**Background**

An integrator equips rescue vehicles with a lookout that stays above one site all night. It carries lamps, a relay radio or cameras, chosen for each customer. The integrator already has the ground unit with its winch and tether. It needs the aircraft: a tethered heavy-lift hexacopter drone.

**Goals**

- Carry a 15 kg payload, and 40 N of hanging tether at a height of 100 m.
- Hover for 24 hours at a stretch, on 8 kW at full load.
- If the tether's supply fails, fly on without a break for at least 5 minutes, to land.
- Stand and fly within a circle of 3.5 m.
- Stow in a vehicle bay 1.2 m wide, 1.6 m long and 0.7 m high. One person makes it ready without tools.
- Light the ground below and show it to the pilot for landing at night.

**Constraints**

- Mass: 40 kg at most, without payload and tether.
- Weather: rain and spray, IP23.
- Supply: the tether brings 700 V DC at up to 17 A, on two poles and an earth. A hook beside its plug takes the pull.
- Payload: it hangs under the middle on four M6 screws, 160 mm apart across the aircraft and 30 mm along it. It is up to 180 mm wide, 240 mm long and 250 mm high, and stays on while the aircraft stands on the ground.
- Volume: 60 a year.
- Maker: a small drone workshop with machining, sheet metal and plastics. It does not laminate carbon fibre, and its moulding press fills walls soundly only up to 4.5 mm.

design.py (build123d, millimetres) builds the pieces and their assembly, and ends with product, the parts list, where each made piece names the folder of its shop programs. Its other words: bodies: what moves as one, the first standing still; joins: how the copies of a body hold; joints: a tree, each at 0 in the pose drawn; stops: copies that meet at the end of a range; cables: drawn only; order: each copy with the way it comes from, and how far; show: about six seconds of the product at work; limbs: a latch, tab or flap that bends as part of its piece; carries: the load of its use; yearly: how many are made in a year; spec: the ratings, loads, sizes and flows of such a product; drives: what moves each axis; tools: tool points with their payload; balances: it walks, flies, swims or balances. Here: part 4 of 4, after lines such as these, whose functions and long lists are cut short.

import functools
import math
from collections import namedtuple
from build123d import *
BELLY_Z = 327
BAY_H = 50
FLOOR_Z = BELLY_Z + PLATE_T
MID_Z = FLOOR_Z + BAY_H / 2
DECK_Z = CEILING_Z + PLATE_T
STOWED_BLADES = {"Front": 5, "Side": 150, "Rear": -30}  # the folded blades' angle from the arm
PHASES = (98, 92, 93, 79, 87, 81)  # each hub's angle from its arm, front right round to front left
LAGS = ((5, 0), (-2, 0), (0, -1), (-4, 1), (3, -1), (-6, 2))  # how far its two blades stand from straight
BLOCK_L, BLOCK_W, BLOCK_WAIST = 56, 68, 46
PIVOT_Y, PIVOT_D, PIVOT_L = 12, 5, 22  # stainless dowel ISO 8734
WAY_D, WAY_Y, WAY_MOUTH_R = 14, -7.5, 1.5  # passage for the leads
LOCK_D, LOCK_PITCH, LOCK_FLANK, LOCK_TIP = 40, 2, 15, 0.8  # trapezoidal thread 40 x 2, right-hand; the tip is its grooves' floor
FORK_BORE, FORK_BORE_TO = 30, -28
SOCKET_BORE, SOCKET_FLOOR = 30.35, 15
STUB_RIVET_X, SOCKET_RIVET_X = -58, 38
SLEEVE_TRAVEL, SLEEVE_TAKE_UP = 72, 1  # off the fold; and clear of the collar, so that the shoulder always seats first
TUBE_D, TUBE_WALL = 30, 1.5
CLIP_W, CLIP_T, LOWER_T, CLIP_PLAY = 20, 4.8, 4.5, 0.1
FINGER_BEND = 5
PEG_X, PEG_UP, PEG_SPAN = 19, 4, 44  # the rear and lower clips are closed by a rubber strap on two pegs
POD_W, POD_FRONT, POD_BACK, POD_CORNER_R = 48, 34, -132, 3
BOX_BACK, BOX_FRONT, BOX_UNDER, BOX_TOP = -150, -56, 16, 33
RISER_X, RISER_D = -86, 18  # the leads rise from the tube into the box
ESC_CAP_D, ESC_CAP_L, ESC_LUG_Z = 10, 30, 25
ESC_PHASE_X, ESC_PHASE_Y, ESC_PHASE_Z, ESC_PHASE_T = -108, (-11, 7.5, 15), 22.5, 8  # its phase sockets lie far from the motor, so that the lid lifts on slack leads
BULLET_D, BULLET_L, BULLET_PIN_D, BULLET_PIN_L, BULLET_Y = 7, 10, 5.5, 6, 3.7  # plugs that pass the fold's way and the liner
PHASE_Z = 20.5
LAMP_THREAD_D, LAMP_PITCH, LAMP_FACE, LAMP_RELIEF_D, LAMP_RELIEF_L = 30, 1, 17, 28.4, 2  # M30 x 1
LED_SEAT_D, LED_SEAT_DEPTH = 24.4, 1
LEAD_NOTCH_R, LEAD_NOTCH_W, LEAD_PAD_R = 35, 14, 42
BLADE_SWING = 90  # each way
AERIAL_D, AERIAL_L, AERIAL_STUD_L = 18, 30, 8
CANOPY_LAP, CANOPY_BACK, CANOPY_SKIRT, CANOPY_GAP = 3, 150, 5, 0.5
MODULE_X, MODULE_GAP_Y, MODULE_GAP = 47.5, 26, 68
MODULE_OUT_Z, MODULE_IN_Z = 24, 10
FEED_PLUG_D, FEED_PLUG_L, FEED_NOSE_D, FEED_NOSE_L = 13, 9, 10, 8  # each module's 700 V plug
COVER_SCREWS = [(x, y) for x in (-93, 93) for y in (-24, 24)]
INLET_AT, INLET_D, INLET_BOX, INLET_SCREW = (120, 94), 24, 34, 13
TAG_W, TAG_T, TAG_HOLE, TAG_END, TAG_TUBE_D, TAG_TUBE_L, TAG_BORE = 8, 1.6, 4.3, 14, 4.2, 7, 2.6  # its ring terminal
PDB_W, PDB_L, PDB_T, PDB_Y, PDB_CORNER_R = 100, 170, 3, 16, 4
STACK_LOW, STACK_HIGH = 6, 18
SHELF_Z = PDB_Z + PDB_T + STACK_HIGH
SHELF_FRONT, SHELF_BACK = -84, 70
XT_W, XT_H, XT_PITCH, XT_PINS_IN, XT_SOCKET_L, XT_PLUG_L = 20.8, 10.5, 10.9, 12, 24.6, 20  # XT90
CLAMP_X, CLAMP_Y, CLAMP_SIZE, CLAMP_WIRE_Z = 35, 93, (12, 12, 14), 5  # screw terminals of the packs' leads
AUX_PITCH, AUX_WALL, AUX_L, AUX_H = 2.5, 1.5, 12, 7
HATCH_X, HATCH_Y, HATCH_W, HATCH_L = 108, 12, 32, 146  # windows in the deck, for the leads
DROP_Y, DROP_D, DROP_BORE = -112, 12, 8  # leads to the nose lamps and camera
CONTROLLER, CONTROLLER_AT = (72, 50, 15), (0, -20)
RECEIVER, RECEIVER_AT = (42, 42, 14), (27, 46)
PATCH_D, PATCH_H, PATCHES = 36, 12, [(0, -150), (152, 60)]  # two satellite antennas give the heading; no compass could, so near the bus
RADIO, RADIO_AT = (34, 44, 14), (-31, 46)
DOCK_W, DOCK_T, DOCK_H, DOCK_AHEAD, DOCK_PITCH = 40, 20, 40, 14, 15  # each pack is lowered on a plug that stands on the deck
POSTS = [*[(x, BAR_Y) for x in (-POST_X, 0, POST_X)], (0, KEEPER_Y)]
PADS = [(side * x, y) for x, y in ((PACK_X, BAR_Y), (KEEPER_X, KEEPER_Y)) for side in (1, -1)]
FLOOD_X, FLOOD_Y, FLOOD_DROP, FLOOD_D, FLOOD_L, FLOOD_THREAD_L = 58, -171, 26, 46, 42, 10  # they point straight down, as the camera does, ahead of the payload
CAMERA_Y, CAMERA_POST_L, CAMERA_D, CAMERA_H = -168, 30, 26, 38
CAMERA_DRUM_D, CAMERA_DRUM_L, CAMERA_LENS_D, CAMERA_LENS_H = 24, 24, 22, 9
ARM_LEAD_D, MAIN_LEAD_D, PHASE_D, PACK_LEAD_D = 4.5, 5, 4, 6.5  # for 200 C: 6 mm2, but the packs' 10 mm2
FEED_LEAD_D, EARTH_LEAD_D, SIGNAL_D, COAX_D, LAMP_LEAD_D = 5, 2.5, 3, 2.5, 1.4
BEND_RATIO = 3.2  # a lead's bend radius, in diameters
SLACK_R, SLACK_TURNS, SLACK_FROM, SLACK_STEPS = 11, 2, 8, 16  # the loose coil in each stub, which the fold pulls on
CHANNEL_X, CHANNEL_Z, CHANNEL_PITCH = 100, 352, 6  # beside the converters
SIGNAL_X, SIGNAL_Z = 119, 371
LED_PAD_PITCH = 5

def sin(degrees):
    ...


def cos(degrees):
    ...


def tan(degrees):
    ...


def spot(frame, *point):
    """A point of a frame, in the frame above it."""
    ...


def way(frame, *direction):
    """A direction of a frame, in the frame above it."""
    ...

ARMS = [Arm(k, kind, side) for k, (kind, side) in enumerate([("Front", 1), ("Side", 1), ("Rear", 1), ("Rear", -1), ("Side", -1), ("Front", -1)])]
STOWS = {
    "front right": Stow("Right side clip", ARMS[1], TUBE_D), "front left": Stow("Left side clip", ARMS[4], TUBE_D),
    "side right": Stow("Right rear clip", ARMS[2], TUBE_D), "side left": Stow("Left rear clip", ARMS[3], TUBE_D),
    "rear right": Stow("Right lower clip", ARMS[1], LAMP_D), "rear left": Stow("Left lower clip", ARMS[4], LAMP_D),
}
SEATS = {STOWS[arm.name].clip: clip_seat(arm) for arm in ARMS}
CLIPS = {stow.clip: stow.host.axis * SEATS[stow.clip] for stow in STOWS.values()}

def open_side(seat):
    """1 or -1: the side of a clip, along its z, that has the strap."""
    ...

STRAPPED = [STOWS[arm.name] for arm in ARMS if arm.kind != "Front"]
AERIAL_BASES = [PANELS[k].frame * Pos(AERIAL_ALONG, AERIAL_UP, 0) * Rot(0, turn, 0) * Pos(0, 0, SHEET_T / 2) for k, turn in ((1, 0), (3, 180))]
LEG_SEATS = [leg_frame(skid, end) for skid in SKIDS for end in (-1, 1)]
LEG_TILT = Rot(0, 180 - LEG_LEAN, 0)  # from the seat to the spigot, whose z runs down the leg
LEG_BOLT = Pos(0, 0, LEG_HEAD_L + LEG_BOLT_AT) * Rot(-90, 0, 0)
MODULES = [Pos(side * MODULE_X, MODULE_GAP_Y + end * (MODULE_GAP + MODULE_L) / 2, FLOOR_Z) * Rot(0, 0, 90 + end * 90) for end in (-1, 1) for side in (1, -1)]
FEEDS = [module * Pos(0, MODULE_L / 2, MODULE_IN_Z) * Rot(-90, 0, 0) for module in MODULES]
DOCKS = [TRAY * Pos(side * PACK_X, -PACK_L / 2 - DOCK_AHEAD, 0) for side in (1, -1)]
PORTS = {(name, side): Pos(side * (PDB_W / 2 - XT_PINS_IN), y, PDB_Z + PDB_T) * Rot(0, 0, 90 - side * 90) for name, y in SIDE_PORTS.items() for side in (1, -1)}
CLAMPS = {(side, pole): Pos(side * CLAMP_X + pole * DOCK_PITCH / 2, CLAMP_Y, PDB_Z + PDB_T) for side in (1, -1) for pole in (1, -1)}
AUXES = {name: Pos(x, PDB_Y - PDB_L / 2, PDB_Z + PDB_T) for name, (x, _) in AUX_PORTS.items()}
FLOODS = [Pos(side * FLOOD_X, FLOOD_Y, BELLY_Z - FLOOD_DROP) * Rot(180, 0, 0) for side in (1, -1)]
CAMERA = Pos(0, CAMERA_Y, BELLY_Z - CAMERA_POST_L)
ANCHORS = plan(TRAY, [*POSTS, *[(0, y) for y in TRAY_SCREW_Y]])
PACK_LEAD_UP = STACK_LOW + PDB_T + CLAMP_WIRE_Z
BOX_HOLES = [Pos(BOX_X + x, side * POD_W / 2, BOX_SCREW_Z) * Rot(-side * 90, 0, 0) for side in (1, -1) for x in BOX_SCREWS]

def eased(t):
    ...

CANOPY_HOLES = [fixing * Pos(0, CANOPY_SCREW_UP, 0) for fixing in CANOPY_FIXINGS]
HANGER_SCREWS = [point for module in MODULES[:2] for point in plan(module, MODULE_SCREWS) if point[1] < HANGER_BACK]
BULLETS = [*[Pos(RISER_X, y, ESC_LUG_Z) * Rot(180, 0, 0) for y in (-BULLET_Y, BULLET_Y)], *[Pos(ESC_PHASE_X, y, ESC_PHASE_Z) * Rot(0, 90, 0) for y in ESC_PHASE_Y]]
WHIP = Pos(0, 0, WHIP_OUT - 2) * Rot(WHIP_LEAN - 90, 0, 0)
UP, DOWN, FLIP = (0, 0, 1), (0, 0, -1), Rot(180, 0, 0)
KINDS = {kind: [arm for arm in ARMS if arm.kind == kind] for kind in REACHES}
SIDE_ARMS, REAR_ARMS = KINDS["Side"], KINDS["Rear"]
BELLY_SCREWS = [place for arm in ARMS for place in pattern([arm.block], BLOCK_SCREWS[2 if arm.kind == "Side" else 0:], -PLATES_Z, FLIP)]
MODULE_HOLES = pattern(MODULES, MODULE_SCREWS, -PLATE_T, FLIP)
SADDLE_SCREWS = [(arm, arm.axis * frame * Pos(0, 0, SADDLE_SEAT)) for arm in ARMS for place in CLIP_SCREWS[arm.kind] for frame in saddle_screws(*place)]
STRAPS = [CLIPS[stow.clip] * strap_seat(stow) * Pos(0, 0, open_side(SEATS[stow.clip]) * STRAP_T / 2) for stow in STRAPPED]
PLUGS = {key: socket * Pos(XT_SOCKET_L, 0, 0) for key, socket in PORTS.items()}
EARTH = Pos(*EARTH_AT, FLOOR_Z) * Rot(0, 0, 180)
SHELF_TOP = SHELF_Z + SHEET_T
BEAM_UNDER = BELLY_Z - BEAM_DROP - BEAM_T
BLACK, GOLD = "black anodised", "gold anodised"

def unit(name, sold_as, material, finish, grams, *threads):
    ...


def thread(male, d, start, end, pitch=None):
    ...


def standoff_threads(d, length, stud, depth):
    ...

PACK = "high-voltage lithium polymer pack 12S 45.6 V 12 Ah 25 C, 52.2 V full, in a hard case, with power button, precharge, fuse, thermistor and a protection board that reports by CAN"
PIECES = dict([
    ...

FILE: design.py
    unit("Aerial base", "bulkhead antenna base 840 MHz, M6", "brass and nylon", "black plastic", 18, thread(True, 6, (0, 0, 0), (0, 0, -AERIAL_STUD_L))),
    unit("Whip", "whip antenna 840 MHz", "TPE on wire", "black plastic", 4),
    ("Grommet", {"bought": "push-in rubber cable bush, hole 12, bore 8, for a 3 mm plate", "material": "rubber", "finish": "black rubber", "grams": 0.7, "flexible": True}),
    ("Hatch edging", {"bought": "rubber edge trim for 3 mm sheet, 330 long", "material": "rubber EPDM", "finish": "black rubber", "grams": 3.5, "flexible": True}),
    unit("Canopy washer", "rubber washer 3.2 x 7 x 1, EPDM", "rubber EPDM", "black rubber", 0.1),
    unit("Riser liner", "flanged cable bush for an 18 mm hole, bore 16, 9 long, nylon", "PA6", "black plastic", 1),
    unit("Warning label", "self-adhesive polyester label 42 x 40, yellow, with a punched exclamation mark, printed 'Never lean on an unlocked arm or lift by it. If anyone did, replace the arm before flight. "
         "Lift by the skids' legs.'", "polyester", "yellow plastic", 0.4),
    unit("Board standoff", "male-female hexagon standoff M3 x 6 + 6, 5.5 across flats, brass", "brass", "brass", 1.4, *standoff_threads(3, STACK_LOW, 6, 4.5)),
    unit("Plate standoff", "male-female hexagon standoff M3 x 18 + 6, 5.5 across flats, brass", "brass", "brass", 4, *standoff_threads(3, STACK_HIGH, 6, 6)),
    unit("Power socket", "XT90PW board connector, 500 V, 45 A, 90 A in bursts", "PA6", "yellow plastic", 9), unit("Power plug", "XT90 cable plug, 500 V, 45 A, 90 A in bursts", "PA6", "yellow plastic", 8),
    unit("Board terminal", "solder-in screw terminal for 10 mm2, 125 A", "brass, tinned", "tin", 11),
    unit("Battery dock", "keyed blind-mate battery plug on a floating foot, 2 poles and 4 signal pins, 150 A, 250 A in bursts, IP65 when mated", "PA6", "yellow plastic", 45),
    *[unit(f"{name} socket", f"latching wire-to-board connector, {ways} ways, 2.5 mm pitch, 3 A, with its plug", "PA6", "white plastic", 1) for name, ways in (("Accessory", 2), ("Lamp", 3), ("Signal", 4))],
    unit("Flight controller", "flight controller with gyroscopes, accelerometers and barometer, two redundant 12 V inputs, 3 W", "aluminium", "dark grey paint", 90),
    unit("Satellite receiver", "satellite receiver with heading from two antennas, 5 V 0.5 W", "ABS", "white plastic", 35),
    unit("Satellite antenna", "active two-band satellite patch antenna, 36 mm, self-adhesive", "ceramic and ABS", "black plastic", 20),
    unit("Radio link", "control and video radio 840 MHz, 12 V 4 W", "aluminium", BLACK, 45),
    unit("Battery pack", PACK, "lithium polymer", "#d9dce3 plastic", 2700), unit("Battery handle", PACK, "PA6", "black plastic", 12), unit("Battery terminal", PACK, "PA6", "yellow plastic", 35),
    unit("Thumb screw", "knurled thumb screw M4 x 10, low, head 16 x 3.5, with a nylon locking patch", "stainless steel 303", "blackened steel", 6.1, thread(True, 4, (0, 0, 0), (0, 0, -10))),
])

# ---- Copies by arm
def span(piece, first, last):
    return [f"{piece}-{n}" for n in range(first, last + 1)]


def of(arm, piece, each=1):
    """The copies of a piece that belong to an arm."""
    return span(piece, arm.index * each + 1, (arm.index + 1) * each)


def one(arm, piece):
    return f"{piece}-{arm.index + 1}"


def own(arm, piece):
    return f"{arm.title} {piece}-1"


def blades_of(arm):
    """Each of its two blades, as skin and core."""
    return [[f"{shot} {'CCW' if arm.hand > 0 else 'CW'}-{arm.index // 2 * 2 + n}" for shot in ("Blade", "Blade core")] for n in (1, 2)]


def rounded(vector):
    return [round(v, 4) for v in vector]


def swung_blades(arm, angle):
    """Both blades so far from straight, to the same side of the hub."""
    return {f"{arm.name} blade {n}": arm.hand * (sign * angle - lag) for n, sign, lag in zip((1, 2), (1, -1), LAGS[arm.index])}


def stowed_blades(arm):
    """Both blades folded one way, and the rotor turned so that they point as they are stowed."""
    return {f"{arm.name} rotor": BLADE_SWING - PHASES[arm.index] + arm.side * STOWED_BLADES[arm.kind], **swung_blades(arm, BLADE_SWING)}


# ---- Bodies, joins and joints
UNLOCKED = SLEEVE_TRAVEL / LOCK_PITCH * 360
STRAP_OFF, STRAP_SWING = 5, 90
STRAP_SWINGS = {f"{stow.clip.lower()} strap": -open_side(SEATS[stow.clip]) * STRAP_SWING for stow in STRAPPED}
BODIES, JOINS, JOINTS, STOPS, LIMBS = {"frame": []}, [], [], [], []
for arm in ARMS:
    BODIES[f"{arm.name} arm"] = [own(arm, "tube"), *[copy for piece, each in (("Bearing outer ring", 2), ("Socket rivet", 2), ("Cap screw", 4), ("Motor screw", 4), ("Lid screw", 4), ("Box screw", 4),
                                                                              ("Bullet plug", len(BULLETS))) for copy in of(arm, piece, each)],
                                 *[one(arm, piece) for piece in ("Knuckle", "Pivot pin", "Pod body", "Riser liner", "Clamp cap", "Keel", "Accessory screw", "Controller lid", "Speed controller",
                                                                 "Lamp body", "Lamp board", "Lamp lens", "Motor base", "Wave washer", "Stator core", "Stator winding")]]
    BODIES[f"{arm.name} sleeve"] = [one(arm, "Lock sleeve"), one(arm, "Sleeve O-ring")]
    BODIES[f"{arm.name} rotor"] = [*[one(arm, piece) for piece in ("Motor shaft", "Bearing spacer", "Retainer", "Retainer screw", "Bell", "Magnet ring", "Hub", "Hub plate")],
                                   *[copy for piece, each in (("Bearing inner ring", 2), ("Hub screw", 4), ("Blade bush", 2), ("Friction washer", 4), ("Blade screw", 2)) for copy in of(arm, piece, each)]]
    JOINS += [[own(arm, "stub"), one(arm, "Root block"), "glue"], [one(arm, "Warning label"), own(arm, "stub"), "glue"], [one(arm, "Fork"), own(arm, "stub"), "glue"], [one(arm, "Pivot pin"), one(arm, "Knuckle"), "glue"],
              [own(arm, "tube"), one(arm, "Knuckle"), "glue"], *[[one(arm, piece), own(arm, "tube"), "clamp"] for piece in ("Pod body", "Clamp cap", "Keel")],
              [one(arm, "Speed controller"), one(arm, "Controller lid"), "glue"], [one(arm, "Lamp body"), own(arm, "tube"), "glue"], [one(arm, "Lamp board"), one(arm, "Lamp body"), "glue"],
              [one(arm, "Riser liner"), one(arm, "Pod body"), "glue"], [one(arm, "Stator core"), one(arm, "Motor base"), "glue"], [one(arm, "Magnet ring"), one(arm, "Bell"), "glue"],
              *[[ring, one(arm, "Motor base"), "glue"] for ring in of(arm, "Bearing outer ring", 2)],
              *[[ring, one(arm, "Motor shaft"), "press"] for ring in of(arm, "Bearing inner ring", 2)],
              *[[copy, one(arm, "Speed controller"), "press"] for copy in of(arm, "Bullet plug", len(BULLETS))]]
    stow = STOWS[arm.name]
    clip, finger, seat = f"{stow.clip}-1", f"{stow.clip.lower()} finger", CLIPS[stow.clip]
    gripped = one(arm, "Lamp body") if arm.kind == "Rear" else own(arm, "tube")
    first = {f"{arm.name} lock": UNLOCKED, f"{arm.name} rotor": -PHASES[arm.index], **swung_blades(arm, 0), finger: FINGER_BEND}
    if arm.kind == "Rear":
        first |= stowed_blades(arm)
    if stow in STRAPPED:
        strap = f"{stow.clip.lower()} strap"
        first |= {f"{strap}.turn": STRAP_SWINGS[strap], f"{strap}.slide": 0}
    JOINTS += [
        {"name": f"{arm.name} fold", "type": "hinge", "on": "frame", "moves": f"{arm.name} arm", "at": rounded(spot(arm.fold, 0, PIVOT_Y, 0)), "axis": rounded(way(arm.fold, *UP)),
         "range": [0, arm.reach.fold], "after": first, "holds_by": [one(arm, "Lock sleeve"), one(arm, "Fork")]},  # open; folded, its clip holds it
        {"name": f"{arm.name} lock", "type": "screw", "on": f"{arm.name} arm", "moves": f"{arm.name} sleeve", "at": rounded(arm.fold.position), "axis": rounded(way(arm.fold, 1, 0, 0)),
         "pitch": LOCK_PITCH, "range": [0, UNLOCKED], "comes_out": True},  # five and a half turns on the fork's greased thread, then it slides, and stays on its tube
        {"name": f"{arm.name} rotor", "type": "hinge", "on": f"{arm.name} arm", "moves": f"{arm.name} rotor", "at": rounded(arm.motor.position), "axis": rounded(way(arm.motor, *UP))},
    ]
    for k, (place, shots) in enumerate(zip(arm.blades, blades_of(arm))):
        ring = of(arm, "Blade O-ring", 2)[k]
        BODIES[f"{arm.name} blade {k + 1}"] = [*shots, ring]
        JOINS.append([*shots, "overmould"])
        JOINTS.append({"name": f"{arm.name} blade {k + 1}", "type": "hinge", "on": f"{arm.name} rotor", "moves": f"{arm.name} blade {k + 1}", "at": rounded(place.position),
                       "axis": rounded(way(place, 0, 0, arm.hand)), "range": [end * BLADE_SWING - arm.hand * LAGS[arm.index][k] for end in (-1, 1)],
                       "holds_by": [of(arm, "Friction washer", 4)[2 * k + 1], ring]})
    STOPS += [{"joint": f"{arm.name} lock", "at": 0, "between": [one(arm, "Lock sleeve"), one(arm, "Knuckle")]},
              {"joint": f"{arm.name} fold", "at": 0, "between": [one(arm, "Knuckle"), one(arm, "Fork")]},
              {"joint": f"{arm.name} fold", "at": arm.reach.fold, "between": [gripped, clip]}]
    LIMBS.append({"name": finger, "of": clip, "box": [[-TUBE_D, 0, -CLIP_W], [TUBE_D, TUBE_D, CLIP_W]],
                  "at": rounded(spot(seat, -(stow.grips + CLIP_PLAY + (LOWER_T if arm.kind == "Rear" else CLIP_T)) / 2, 0, 0)), "axis": rounded(way(seat, *UP)), "range": [0, FINGER_BEND]})
for n, (stow, place, (name, swing)) in enumerate(zip(STRAPPED, STRAPS, STRAP_SWINGS.items()), 1):
    BODIES[name] = [f"Clip strap-{n}"]
    JOINTS.append({"name": name, "type": "turn-slide", "on": "frame", "moves": name, "at": rounded(spot(place, 0, -PEG_SPAN, 0)), "axis": rounded(way(place, 0, 0, open_side(SEATS[stow.clip]))),
                   "range": {"slide": [0, STRAP_OFF], "turn": sorted([0, swing])}, "after": {f"{name}.slide": STRAP_OFF},
                   "loose": True})  # unhooked and swung aside on its lower peg while the arm folds in or out; it stretches over the peg's head
SOLDERED = [*span("Power socket", 1, len(PORTS)), *span("Board terminal", 1, len(CLAMPS)), *span("Accessory socket", 1, 3), *span("Lamp socket", 1, 2), "Signal socket-1"]
JOINS += [*[[f"Leg spigot-{k + 1}", f"Skid-{k // 2 + 1}", "glue"] for k in range(4)], *[[copy, "Battery bar-1", "glue"] for copy in span("Bar pad", 1, len(PADS))],
          *[[f"{piece}-1", "Controller plate-1", "glue"] for piece in ("Flight controller", "Satellite receiver", "Radio link")],  # damping foam tape
          *[[copy, "Deck plate-1", "glue"] for copy in ("Canopy dam-1", *span("Satellite antenna", 1, 2))], *[[copy, "Belly plate-1", "glue"] for copy in span("Baffle", 1, 2)],
          *[[copy, "Distribution board-1", "solder"] for copy in SOLDERED],
          *[[f"Power plug-{n}", f"Power socket-{n}", "press"] for n in range(1, len(PORTS) + 1)],  # held by their sprung contacts
          *[[f"Converter plug-{n}", f"Converter module-{n}", "press"] for n in range(1, len(MODULES) + 1)],  # keyed and latched
          ["Whip-1", "Aerial base-2", "press"],  # screwed into its base
          *[[copy, "Deck plate-1", "press"] for copy in span("Rivet bush", 1, len(ANCHORS))],  # pressed in, then riveted over
          ["Grommet-1", "Belly plate-1", "snap"], *[[copy, "Deck plate-1", "snap"] for copy in ("Grommet-2", "Hatch edging-1", "Hatch edging-2")],
          *[[f"Battery {piece}-{n}", f"Battery pack-{n}", "glue"] for piece in ("handle", "terminal") for n in (1, 2)]]  # parts of the pack's case


# ---- Order of assembly
def put(copies, come=None, travel=40):
    step = {"put": [copies] if isinstance(copies, str) else copies}
    return step | {"from": rounded(come), "travel": travel} if come else step


def group(name, *steps):
    return {"group": name, "steps": list(steps)}


def motor_steps(arm):
    up, down = way(arm.motor, *UP), way(arm.motor, *DOWN)
    lower, upper = zip(of(arm, "Bearing outer ring", 2), of(arm, "Bearing inner ring", 2))
    return [
        group(f"{arm.name} bell", put(one(arm, "Bell")), put(one(arm, "Magnet ring"), down, 10)),
        group(f"{arm.name} motor", put(one(arm, "Motor base")), put(one(arm, "Wave washer"), up, 15), put(list(upper), up, 15), put(one(arm, "Bearing spacer"), down, 25), put(list(lower), down, 20),
              put([one(arm, "Stator core"), one(arm, "Stator winding")], up, 30), put(f"@{arm.name} bell", up, 30), put(one(arm, "Motor shaft"), up),
              put(one(arm, "Retainer"), down, 15), put(one(arm, "Retainer screw"), down, 25)),
    ]


def arm_steps(arm):
    out, back, up, down = (way(arm.pod, *direction) for direction in ((1, 0, 0), (-1, 0, 0), UP, DOWN))
    clips = [put(f"{stow.clip}-1", up if stow.grips == TUBE_D else down) for stow in STOWS.values() if stow.host is arm]
    return [
        *motor_steps(arm),
        group(f"{arm.name} lid", put(one(arm, "Controller lid")), put(one(arm, "Speed controller"), down, 10),
              *[put(copy, way(arm.pod * place, *UP), BULLET_PIN_L + 1) for copy, place in reversed(list(zip(of(arm, "Bullet plug", len(BULLETS)), BULLETS)))]),
        group(f"{arm.name} sleeve", put(one(arm, "Lock sleeve")), put(one(arm, "Sleeve O-ring"), out, 10)),
        group(f"{arm.name} lamp", put(one(arm, "Lamp body")), put(one(arm, "Lamp board"), out, 10), put(one(arm, "Lamp lens"), out, 15)),
        group(f"{arm.name} arm", put(one(arm, "Fork")), put(one(arm, "Knuckle"), out, 20), put(one(arm, "Pivot pin"), way(arm.fold, *UP), 35), put(own(arm, "stub"), back, 60), put(own(arm, "tube"), out, 45),
              *[put(copy, way(place, *UP), 15) for copy, place in zip(of(arm, "Stub rivet", 2) + of(arm, "Socket rivet", 2), arm.stub_rivets + arm.socket_rivets)],
              put(f"@{arm.name} sleeve", out, 100) | {"lead": LOCK_PITCH, "at": rounded(arm.fold.position)}, put(one(arm, "Pod body"), up, 25), put(one(arm, "Riser liner"), up, 30),
              *[put(copy, way(arm.pod * place, *UP), 10) for copy, place in zip(of(arm, "Box screw", 4), BOX_HOLES)],
              put(one(arm, "Clamp cap"), down, 25), put(of(arm, "Cap screw", 4), down), put(f"@{arm.name} motor", up, 25), put(one(arm, "Keel"), down, 25), put(of(arm, "Motor screw", 4), down, 70),
              put(one(arm, "Accessory screw"), down, 15), put(f"@{arm.name} lid", up, 25), put(of(arm, "Lid screw", 4), up, 20), put(f"@{arm.name} lamp", out), put(one(arm, "Warning label"), up, 15), *clips,
              *[put(f"Clip screw-{n + 1}", way(place, *UP), 20) for n, (owner, place) in enumerate(SADDLE_SCREWS) if owner is arm]),
        put(f"@{arm.name} arm", out, 70), put(one(arm, "Arm bolt"), DOWN, 75), put(one(arm, "Arm nut"), UP, 15),
    ]


def propeller_steps(arm):
    up, washers = way(arm.hub, *UP), of(arm, "Friction washer", 4)
    return [
        *[group(f"{arm.name} blade {n}", put(core), put(skin, up, 15)) for n, (skin, core) in enumerate(blades_of(arm), 1)],
        group(f"{arm.name} propeller", put(one(arm, "Hub")), put(of(arm, "Blade bush", 2), up, 15), put(washers[0::2], up, 15), *[put(f"@{arm.name} blade {n}", up, 30) for n in (1, 2)],
              put(of(arm, "Blade O-ring", 2), up, 15), put(washers[1::2], up, 15), put(one(arm, "Hub plate"), up, 15), put(of(arm, "Blade screw", 2), up, 25)),
        put(f"@{arm.name} propeller", up, 25), put(of(arm, "Hub screw", 4), up, 30),
    ]


def skid_steps(k):
    legs = [(2 * k + n, LEG_SEATS[2 * k + n - 1] * LEG_TILT) for n in (1, 2)]
    return [group(f"skid {k + 1}", put(f"Skid-{k + 1}"), *[step for n, leg in legs for step in (
        put(f"Leg spigot-{n}", way(leg, *DOWN), 55), put(f"Leg bolt-{n}", way(leg * LEG_BOLT, *UP), 45), put(f"Leg nut-{n}", way(leg * LEG_BOLT, *DOWN), 15))]),
        put(f"@skid {k + 1}", DOWN), put(span("Leg screw", 6 * k + 1, 6 * k + 6), UP, 75)]


FRONT, BACK = (0, -1, 0), (0, 1, 0)
ORDER = [
    put("Belly plate-1"), put(span("Root block", 1, 6), UP), put(span("Belly screw", 1, len(BELLY_SCREWS)), DOWN, 20),
    put("Camera post-1", DOWN, 20), put("Camera nut-1", UP, 15), put("Grommet-1", DOWN, 10),
    put("Tether eye-1", DOWN, 20), put("Eye nut-1", UP, 15), put(span("Baffle", 1, 2), UP),
    put("Tether socket-1", UP), put(span("Socket screw", 1, 4), DOWN, 25), put("Earth screw-1", DOWN, 15), put("Earth lug-1", UP, 15), put("Earth nut-1", UP, 15),
    put(span("Panel post", 1, 4), UP), put(span("Post screw", 1, 4), DOWN, 20),
    *[group(f"flank {n}", put(f"Flank panel-{n}"), put(f"Aerial base-{n}", way(base, *UP), 15), put(f"Aerial nut-{n}", way(base, *DOWN), 15)) for n, base in enumerate(AERIAL_BASES, 1)],
    put("@flank 1", UP, 60), put("@flank 2", UP, 60), put(span("Cheek panel", 1, 2), UP, 60), put(span("Pillar", 1, 12), UP, 55),
    group("deck", put("Deck plate-1"), put(span("Rivet bush", 1, len(ANCHORS)), DOWN, 10), put(["Grommet-2", "Hatch edging-1", "Hatch edging-2"], UP, 10)),
    put("@deck", UP, 20), put(span("Deck screw", 1, 24), UP, 20), *skid_steps(0), *skid_steps(1),
    *[step for arm in ARMS for step in arm_steps(arm)],
    put(span("Converter module", 1, 2), FRONT, 190), put(span("Converter module", 3, 4), BACK, 310), put(span("Module screw", 1, len(MODULE_HOLES) - len(HANGER_SCREWS)), DOWN, 15),
    *[put(f"Converter plug-{n}") | {"path": [rounded(way(place, 0, 0, 2 * FEED_NOSE_L + 1)), [0, 0, -BAY_H]]} for n, place in enumerate(FEEDS, 1)],  # by hand, through the service hatch
    put("Intake cover-1", DOWN, 15), put(span("Cover screw", 1, len(COVER_SCREWS)), DOWN, 15), put("Payload beam-1", DOWN), put(span("Beam screw", 1, 4), DOWN),
    put("Nose panel-1", FRONT, 15), put(span("Panel screw", 1, 2), FRONT, 15), put("Tail panel-1", BACK, 15), put(span("Panel screw", 3, 4), BACK, 15),
    group("lamps", put("Lamp hanger-1"), put([*span("Floodlamp", 1, 2), *span("Floodlamp optic", 1, 2)], DOWN, 15), put(span("Floodlamp screw", 1, 2), UP, 15)),
    put("@lamps", DOWN), put(span("Hanger screw", 1, len(HANGER_SCREWS)), DOWN),
    put(span("Board standoff", 1, 4), UP, 15),
    group("board", put("Distribution board-1"), put(SOLDERED, UP, 15)),
    put("@board", UP, 20), put(span("Plate standoff", 1, 4), UP, 20), *[put(f"Power plug-{n}", way(place, 1, 0, 0), 20) for n, place in enumerate(PORTS.values(), 1)],
    put("Controller plate-1", UP, 15), put(span("Plate screw", 1, 4), UP, 15), put(["Flight controller-1", "Satellite receiver-1", "Radio link-1"], UP, 15),
    put(["Camera-1", "Camera lens-1"], DOWN, 20),
    put(span("Canopy angle", 1, 4), UP, 15), put(span("Angle screw", 1, 4), UP, 25),
    put([*span("Satellite antenna", 1, 2), "Canopy dam-1", *span("Battery dock", 1, 2)], UP, 15), put(span("Dock screw", 1, 4), UP, 15), put("Canopy-1", UP, 80),
    *[put(f"Canopy {piece}-{n}", way(place, *UP), 12) for n, place in enumerate(CANOPY_HOLES, 1) for piece in ("washer", "screw")],
    put("Whip-1", way(AERIAL_BASES[1] * WHIP, *UP), 20),
    put("Battery tray-1", UP, 20), put("Pack divider-1", UP, 20), put(span("Tray screw", 1, 2), UP, 20), put(span("Battery post", 1, len(POSTS)), UP, 20),
    *[put([f"Battery pack-{n}", f"Battery handle-{n}", f"Battery terminal-{n}"], UP, 80) for n in (1, 2)],
    group("bar", put("Battery bar-1"), put(span("Bar pad", 1, len(PADS)), DOWN, 10)), put("@bar", UP, 30), put(span("Thumb screw", 1, len(POSTS)), UP, 20),
    *[put(f"Clip strap-{n}", way(place, 0, 0, open_side(SEATS[stow.clip])), STRAP_OFF) for n, (stow, place) in enumerate(zip(STRAPPED, STRAPS), 1)],
    *[step for arm in ARMS for step in propeller_steps(arm)],
]

# ---- Leads
RED, DARK, GREY = "red rubber", "black rubber", "grey rubber"
POLES = ((1, RED), (-1, DARK))


def run(d, *corners):
    """Points and directions along a lead that goes straight from corner to corner and bends round each."""
    corners = [Vector(corner) for corner in corners]
    ways = [(b - a).normalized() for a, b in zip(corners, corners[1:])]
    points = [(corners[0], ways[0])]
    for corner, into, onward in zip(corners[1:], ways, ways[1:]):
        reach = BEND_RATIO * d * tan(into.get_angle(onward) / 2)
        points += [(corner - into * reach, into), (corner + onward * reach, onward)]
    points.append((corners[-1], ways[-1]))
    return [point for point, after in zip(points, points[1:]) if (point[0] - after[0]).length > 1] + points[-1:]


def cable(d, finish, *stretches):
    return {"d": d, "finish": finish, "through": [[body, rounded(point), rounded(direction)] for body, points in stretches for point, direction in points]}


def lead(d, finish, *corners, body="frame"):
    return cable(d, finish, (body, run(d, *corners)))


def arm_lead(arm, d, finish, start, angle, lie, riser):
    """From its corners in the body, past the cross bolt at an angle, round the slack coil, between the rivets, through the fold and the tube, up to the speed controller.
    An arm's three leads share a braided sleeve from the coil to the tube, which guides them back into the way as the fold shuts."""
    def bundle(x, y):
        return spot(arm.axis.inverse() * arm.fold, x, y, 0) + Vector(0, *lie)

    entry, leave = Vector(SLACK_FROM, SLACK_R * cos(angle), SLACK_R * sin(angle)), bundle(STUB_RIVET_X, 0)

    def coil(t):
        turned = angle + 360 * SLACK_TURNS * eased(t)
        wound = Vector(0, SLACK_R * cos(turned), SLACK_R * sin(turned))
        point = wound + (leave - wound) * eased(4 * t - 3)
        return spot(arm.axis, entry.X + (leave.X - entry.X) * t, point.Y, point.Z)

    slack = [(coil(k / SLACK_STEPS), (coil((k + 0.01) / SLACK_STEPS) - coil((k - 0.01) / SLACK_STEPS)).normalized()) for k in range(1, SLACK_STEPS + 1)]
    behind = -BLOCK_L / 3 if arm.kind == "Side" else -BLOCK_L / 2 - 2 * d
    inside = run(d, *start, spot(arm.axis, behind, entry.Y, entry.Z), spot(arm.axis, *entry))
    into_way = [(spot(arm.axis, *bundle(FORK_BORE_TO, WAY_Y)), way(arm.axis, 1, 0, 0))]
    x, y, z, top = riser
    through = [bundle(SOCKET_FLOOR / 2, WAY_Y), bundle(SOCKET_FLOOR, WAY_Y), bundle(SOCKET_RIVET_X, WAY_Y / 4)]
    outside = run(d, *[spot(arm.axis, *point) for point in through], spot(arm.pod, BOX_BACK, y, z), spot(arm.pod, x, y, z), spot(arm.pod, x, y, top))
    return cable(d, finish, ("frame", inside + slack + into_way), (f"{arm.name} arm", outside))


def pin(name, side, pole):
    """Where a lead leaves a power plug."""
    return spot(PLUGS[name, side], XT_PLUG_L, -pole * XT_PITCH / 2, XT_H / 2)


def drop(start, x, z):
    """Outward from start, then down through the hatch."""
    x = math.copysign(x, start.X)
    return [start, Vector(x, start.Y, start.Z), Vector(x, start.Y, z)]


def channel(arm, start, x, z):
    """Down through the hatch, and along the converters to the arm's root block."""
    corners = drop(start, x, z)
    y = arm.block.position.Y
    return corners if arm.kind == "Side" else [*corners, Vector(corners[-1].X, y - math.copysign(BLOCK_L + 8, y), z)]


CABLES = []
# Each phase lead, from its plug round the riser into the tunnel: (x, y) of its corners
PHASE_WAYS = [[(-80, -11), (-67, -PHASE_D - 0.2)], [(-95, 7.5), (-89, 10.2), (-80, 10.2), (-67, 0)], [(-78, 15), (-64, PHASE_D + 0.2)]]
for arm in ARMS:
    side, aft = arm.side, {"Front": -1, "Side": 0, "Rear": 1}[arm.kind]
    for pole, finish in POLES:
        start = channel(arm, pin(arm.kind, side, pole), CHANNEL_X + CHANNEL_PITCH / 2 * (abs(aft) + aft * pole * side), CHANNEL_Z)
        CABLES.append(arm_lead(arm, ARM_LEAD_D, finish, start, 90 + 105 * pole, (-2.4 * pole, -1.5), (RISER_X, -BULLET_Y * pole, -5, ESC_LUG_Z - BULLET_L)))
    socket = Vector(side * CONTROLLER[0] / 2, CONTROLLER_AT[1] + 5 + 15 * aft, SHELF_TOP + CONTROLLER[2] / 2)
    start = channel(arm, socket, *((SIGNAL_X, SIGNAL_Z) if aft else (HATCH_X + 6, MID_Z + 8)))
    CABLES.append(arm_lead(arm, SIGNAL_D, GREY, start, 90 + (-40 if aft < 0 else 40) * side, (0, 2.6), (RISER_X - 5, 0, 0, ESC_LUG_Z)))
    for y, corners, finish in zip(ESC_PHASE_Y, PHASE_WAYS, (RED, DARK, "yellow rubber")):
        way_out = [(ESC_PHASE_X + BULLET_L, y, ESC_PHASE_Z), *[(*corner, ESC_PHASE_Z) for corner in corners[:-1]], (*corners[-1], PHASE_Z), (-LEAD_PAD_R, corners[-1][1], PHASE_Z)]
        CABLES.append(lead(PHASE_D, finish, *[spot(arm.pod, *corner) for corner in way_out], body=f"{arm.name} arm"))
    for pole, finish in POLES:
        y = pole * LED_PAD_PITCH / 2
        corners = [(RISER_X + 5.5, y, ESC_LUG_Z), (RISER_X + 5.5, y, 0), (POD_FRONT + LAMP_FACE - LED_SEAT_DEPTH, y, 0)]
        CABLES.append(lead(LAMP_LEAD_D, finish, *[spot(arm.pod, *corner) for corner in corners], body=f"{arm.name} arm"))

for module, feed in zip(MODULES, FEEDS):
    side, end = (1 if module.position.X > 0 else -1), (1 if module.position.Y > 0 else -1)
    face = MODULE_GAP_Y + end * MODULE_GAP / 2
    for pole, finish in POLES:
        start = drop(pin("Rear module" if end > 0 else "Front module", side, pole), CHANNEL_X, FLOOR_Z + MODULE_OUT_Z)
        x, z = side * (MODULE_X - 6 * pole * side * end), FLOOR_Z + MODULE_OUT_Z
        CABLES.append(lead(MAIN_LEAD_D, finish, *start, (x, start[0].Y - end * 1.6, z), (x, face, z)))
    lane, plugged = end * (FEED_LEAD_D + 0.5) * (1 + side / 2), spot(feed, 0, 0, FEED_PLUG_L)  # four sheathed cables lie side by side
    x, y, z = INLET_AT[0] - lane, MODULE_GAP_Y + lane, plugged.Z
    CABLES.append(lead(FEED_LEAD_D, "orange rubber", (x, INLET_AT[1] - INLET_BOX / 2, z), (x, y, z), (plugged.X, y, z), plugged))

EARTH_END = spot(EARTH, TAG_END, 0, TAG_TUBE_D / 2)
CABLES.append(lead(EARTH_LEAD_D, "green rubber", (INLET_AT[0] + INLET_BOX / 2, EARTH_END.Y, EARTH_END.Z), EARTH_END))

SHELF_LEAD_Z = SHELF_TOP + CONTROLLER[2] / 2
CONTROLLER_FRONT, CONTROLLER_BACK = (CONTROLLER_AT[1] + end * CONTROLLER[1] / 2 for end in (-1, 1))
for side, dock in zip((1, -1), DOCKS):
    for pole, finish in POLES:  # plus lies toward +x on both docks, and on the board
        start, end = spot(dock, pole * DOCK_PITCH / 2, -DOCK_T / 2, PACK_LEAD_UP), spot(CLAMPS[side, pole], 0, CLAMP_SIZE[1] / 2, CLAMP_WIRE_Z)
        CABLES.append(lead(PACK_LEAD_D, finish, start, (start.X, CANOPY_BACK - 20, start.Z), (end.X, end.Y + 10, end.Z), end))
    start, x, z = spot(dock, 0, -DOCK_T / 2, PACK_LEAD_UP), 3 * side - 3, SHELF_TOP + 4
    CABLES.append(lead(SIGNAL_D, GREY, start, (start.X, CANOPY_BACK - 15, start.Z), (start.X - 6 * side, CANOPY_BACK - 30, z), (x, CLAMP_Y + 5, z), (x, CONTROLLER_BACK, z)))

AUX_PINS = {name: spot(aux, 0, 0, AUX_H / 2) for name, aux in AUXES.items()}
UNDER_Z = BELLY_Z - 16
for side, start, flood in zip((1, -1), (AUX_PINS["Right lamp"], AUX_PINS["Left lamp"]), FLOODS):
    end = spot(flood, side * (FLOOD_D / 2 - 2), 0, FLOOD_L / 2 + 2)
    x, loop = side * 1.7, side * (FLOOD_X + FLOOD_D)
    CABLES.append(lead(SIGNAL_D, DARK, start, (start.X, start.Y - 12, start.Z), (x, DROP_Y + 1, start.Z + 5), (x, DROP_Y + 1, UNDER_Z), (loop, DROP_Y - 10, UNDER_Z), (loop, end.Y, end.Z), end))
RADIO_FRONT, RADIO_BACK, RADIO_LEFT = RADIO_AT[1] - RADIO[1] / 2, RADIO_AT[1] + RADIO[1] / 2, RADIO_AT[0] - RADIO[0] / 2
LOOP_Y, BESIDE_X = PDB_Y + SHELF_FRONT - 14, -PDB_W / 2 - 12
CAMERA_PORT, RADIO_PIN = spot(CAMERA, -CAMERA_DRUM_L, 0, 3 - CAMERA_H / 2), AUX_PINS["Radio"]
for name, finish in (("Controller A", DARK), ("Controller B", DARK), ("Signal", GREY)):
    start = AUX_PINS[name]
    CABLES.append(lead(SIGNAL_D, finish, start, (start.X, LOOP_Y, start.Z), (start.X, LOOP_Y, SHELF_LEAD_Z), (start.X, CONTROLLER_FRONT, SHELF_LEAD_Z)))
RECEIVER_SIDE, PATCH_Z, OVER_PLUGS_Z = RECEIVER_AT[0] + RECEIVER[0] / 2, DECK_Z + PATCH_H / 2, SHELF_Z - 4
(NOSE_PATCH_X, NOSE_PATCH_Y), (SIDE_PATCH_X, SIDE_PATCH_Y) = PATCHES
CABLES += [
    lead(SIGNAL_D, DARK, RADIO_PIN, (RADIO_PIN.X, LOOP_Y, RADIO_PIN.Z), (RADIO_PIN.X, LOOP_Y, SHELF_LEAD_Z - 3), (BESIDE_X, CONTROLLER_FRONT - 10, SHELF_LEAD_Z - 4),
         (BESIDE_X, RADIO_FRONT + 8, SHELF_LEAD_Z - 4), (RADIO_LEFT, RADIO_FRONT + 8, SHELF_LEAD_Z - 4)),
    lead(SIGNAL_D, GREY, (RADIO_AT[0] + 6, CONTROLLER_BACK, SHELF_LEAD_Z), (RADIO_AT[0] + 6, RADIO_FRONT, SHELF_LEAD_Z)),
    *[lead(SIGNAL_D, finish, (RECEIVER_AT[0] + x, CONTROLLER_BACK, SHELF_LEAD_Z), (RECEIVER_AT[0] + x, RECEIVER_AT[1] - RECEIVER[1] / 2, SHELF_LEAD_Z)) for x, finish in ((0, GREY), (-8, DARK))],
    lead(SIGNAL_D, DARK, (RADIO_LEFT, RADIO_AT[1], SHELF_LEAD_Z), (BESIDE_X - 6, RADIO_AT[1], SHELF_LEAD_Z), (BESIDE_X - 6, LOOP_Y, SHELF_LEAD_Z - 10), (0, DROP_Y - 2, SHELF_LEAD_Z - 10),
         (0, DROP_Y - 2, UNDER_Z - 8), (CAMERA_PORT.X - 14, CAMERA_Y + 32, CAMERA_PORT.Z - 4), CAMERA_PORT + Vector(-10, 0, 0), CAMERA_PORT),
    lead(COAX_D, DARK, (NOSE_PATCH_X + PATCH_D / 2, NOSE_PATCH_Y, PATCH_Z), (-BESIDE_X, NOSE_PATCH_Y, PATCH_Z), (-BESIDE_X, DROP_Y, PATCH_Z), (-BESIDE_X, LOOP_Y, OVER_PLUGS_Z),
         (-BESIDE_X, CONTROLLER_BACK + 5, OVER_PLUGS_Z), (-BESIDE_X, RECEIVER_AT[1] - 7, SHELF_LEAD_Z), (RECEIVER_SIDE, RECEIVER_AT[1] - 7, SHELF_LEAD_Z)),
    lead(COAX_D, DARK, (SIDE_PATCH_X - PATCH_D / 2, SIDE_PATCH_Y, PATCH_Z), (HATCH_X + 14, SIDE_PATCH_Y, PATCH_Z), (HATCH_X + 8, RECEIVER_AT[1] + 7, SHELF_LEAD_Z), (RECEIVER_SIDE, RECEIVER_AT[1] + 7, SHELF_LEAD_Z)),
]
for side, base in zip((1, -1), AERIAL_BASES):
    start, stud = Vector(RADIO_AT[0] + 8 * side, RADIO_BACK, SHELF_LEAD_Z), spot(base, 0, 0, -AERIAL_STUD_L)
    turn = start + Vector(0, 10, 0)
    CABLES.append(lead(COAX_D, DARK, start, turn, *drop(Vector(side * PDB_W / 2, turn.Y, turn.Z), HATCH_X + 4, stud.Z)[1:], spot(base, 0, 0, -AERIAL_STUD_L - 20), stud))

SHOW_SPIN = 1080
PEAK_THRUST = 230  # newtons from one rotor at 4000 rpm
product = {
    "name": "Tethered heavy-lift hexacopter",
    "yearly": 60,
    "pieces": PIECES,
    "bodies": BODIES,
    "joins": JOINS,
    "joints": JOINTS,
    "stops": STOPS,
    "limbs": LIMBS,
    # 100 rpm/V gives 0.095 N m an ampere: 5 N m at 53 A, 11 N m at 116 A. Fully loaded, a rotor hovers on 3.1 N m at 2600 rpm; 4000 rpm, the most, takes 8.8 N m
    "drives": [{"joint": f"{arm.name} rotor", "by": [one(arm, "Stator core"), one(arm, "Magnet ring")], "rated": 5, "peak": 11, "speed": 24000, "brake": False} for arm in ARMS],
    "tools": [{"on": "Payload beam-1", "at": [0, 0, BEAM_UNDER], "payload_kg": 15}],
    "carries": [{"on": ["Payload beam-1"], "newtons": 150}, {"on": ["Tether eye-1"], "newtons": 40}],  # the payload, and 100 m of hanging tether
    "balances": True,  # it flies
    # Rails. Tether, 700 V 17 A: from the socket's potted back by four sheathed orange cables, each with plus, minus and earth, to the plugs of the converter modules.
    # So each case is earthed by its own core, and the frame by the green lead.
    # Bus, 50 V, 160 A in hover: the modules give 40 A each (60 A in a climb) through XT90 plugs, and a failed one drops out behind its ORing switch.
    # The packs float on the bus at 4.17 V a cell, 2.2 V short of full, so they take up braking energy and carry on without a break if the tether fails:
    # 88 A each (150 A in a climb), through their docks and screw terminals. Each is switched on by its own button, which first precharges the bus.
    # Each speed controller takes 26 A in hover and 85 A for seconds at full thrust by its red and black arm leads, and drives its winding by three phase leads, 116 A at peak;
    # it gives its tip lamp 12 V 0.1 A. Its grey CAN lead brings the flight controller's command, and takes back current and temperature.
    # The flight controller keeps the sum of these currents under 410 A, which lifts 2.4 times the loaded weight. It reads the bus voltage on the board's signal plug,
    # and each pack's current, charge and temperature on the dock's grey lead: a discharge in hover means that the tether has failed, and it lands.
    # 12 V: three regulators on the board, each behind its own fuse. Two feed the flight controller's two inputs (0.3 A, with the receiver), the third the radio and camera (0.5 A).
    # Floodlamps, 50 V 0.2 A: each has its own fuse, and a switch that the flight controller works through the signal plug, on a line that the board pulls up to 5 V.
    # The rotors are sensorless and have no brakes. The emergency stop is on the ground supply, and leaves the packs to land on;
    # the radio's disarm command stops all rotors, and its kill command also opens the packs' switches by CAN.
    "cables": CABLES,
    "order": ORDER,
    "show": [
        {"light": True, "move": {name: angle for arm in ARMS for name, angle in {f"{arm.name} rotor": arm.hand * SHOW_SPIN, **swung_blades(arm, 0)}.items()}, "seconds": 2.4, "steady": True},
        {"move": {**{name: angle + arm.hand * SHOW_SPIN * name.endswith("rotor") for arm in ARMS for name, angle in stowed_blades(arm).items()},
                  **{f"{arm.name} lock": UNLOCKED for arm in ARMS}, **{f"{name}.slide": STRAP_OFF for name in STRAP_SWINGS}}, "seconds": 1},
        {"move": {f"{name}.turn": swing for name, swing in STRAP_SWINGS.items()}, "seconds": 0.3},
        {"move": {**{f"{name}.slide": 0 for name in STRAP_SWINGS}, **{limb["name"]: FINGER_BEND for limb in LIMBS}}, "seconds": 0.2},
        {"move": {f"{arm.name} fold": arm.reach.fold for arm in SIDE_ARMS + REAR_ARMS}, "seconds": 1.2},
        {"move": {f"{arm.name} fold": arm.reach.fold for arm in KINDS["Front"]}, "seconds": 1.2},
    ],
    "spec": {"grams": 35000, "volts": 50, "watts": 8000, "ip": 23,
             "loads": [{"on": one(arm, "Motor base"), "newtons": PEAK_THRUST, "way": rounded(way(arm.motor, *UP))} for arm in ARMS[:2]]},
}
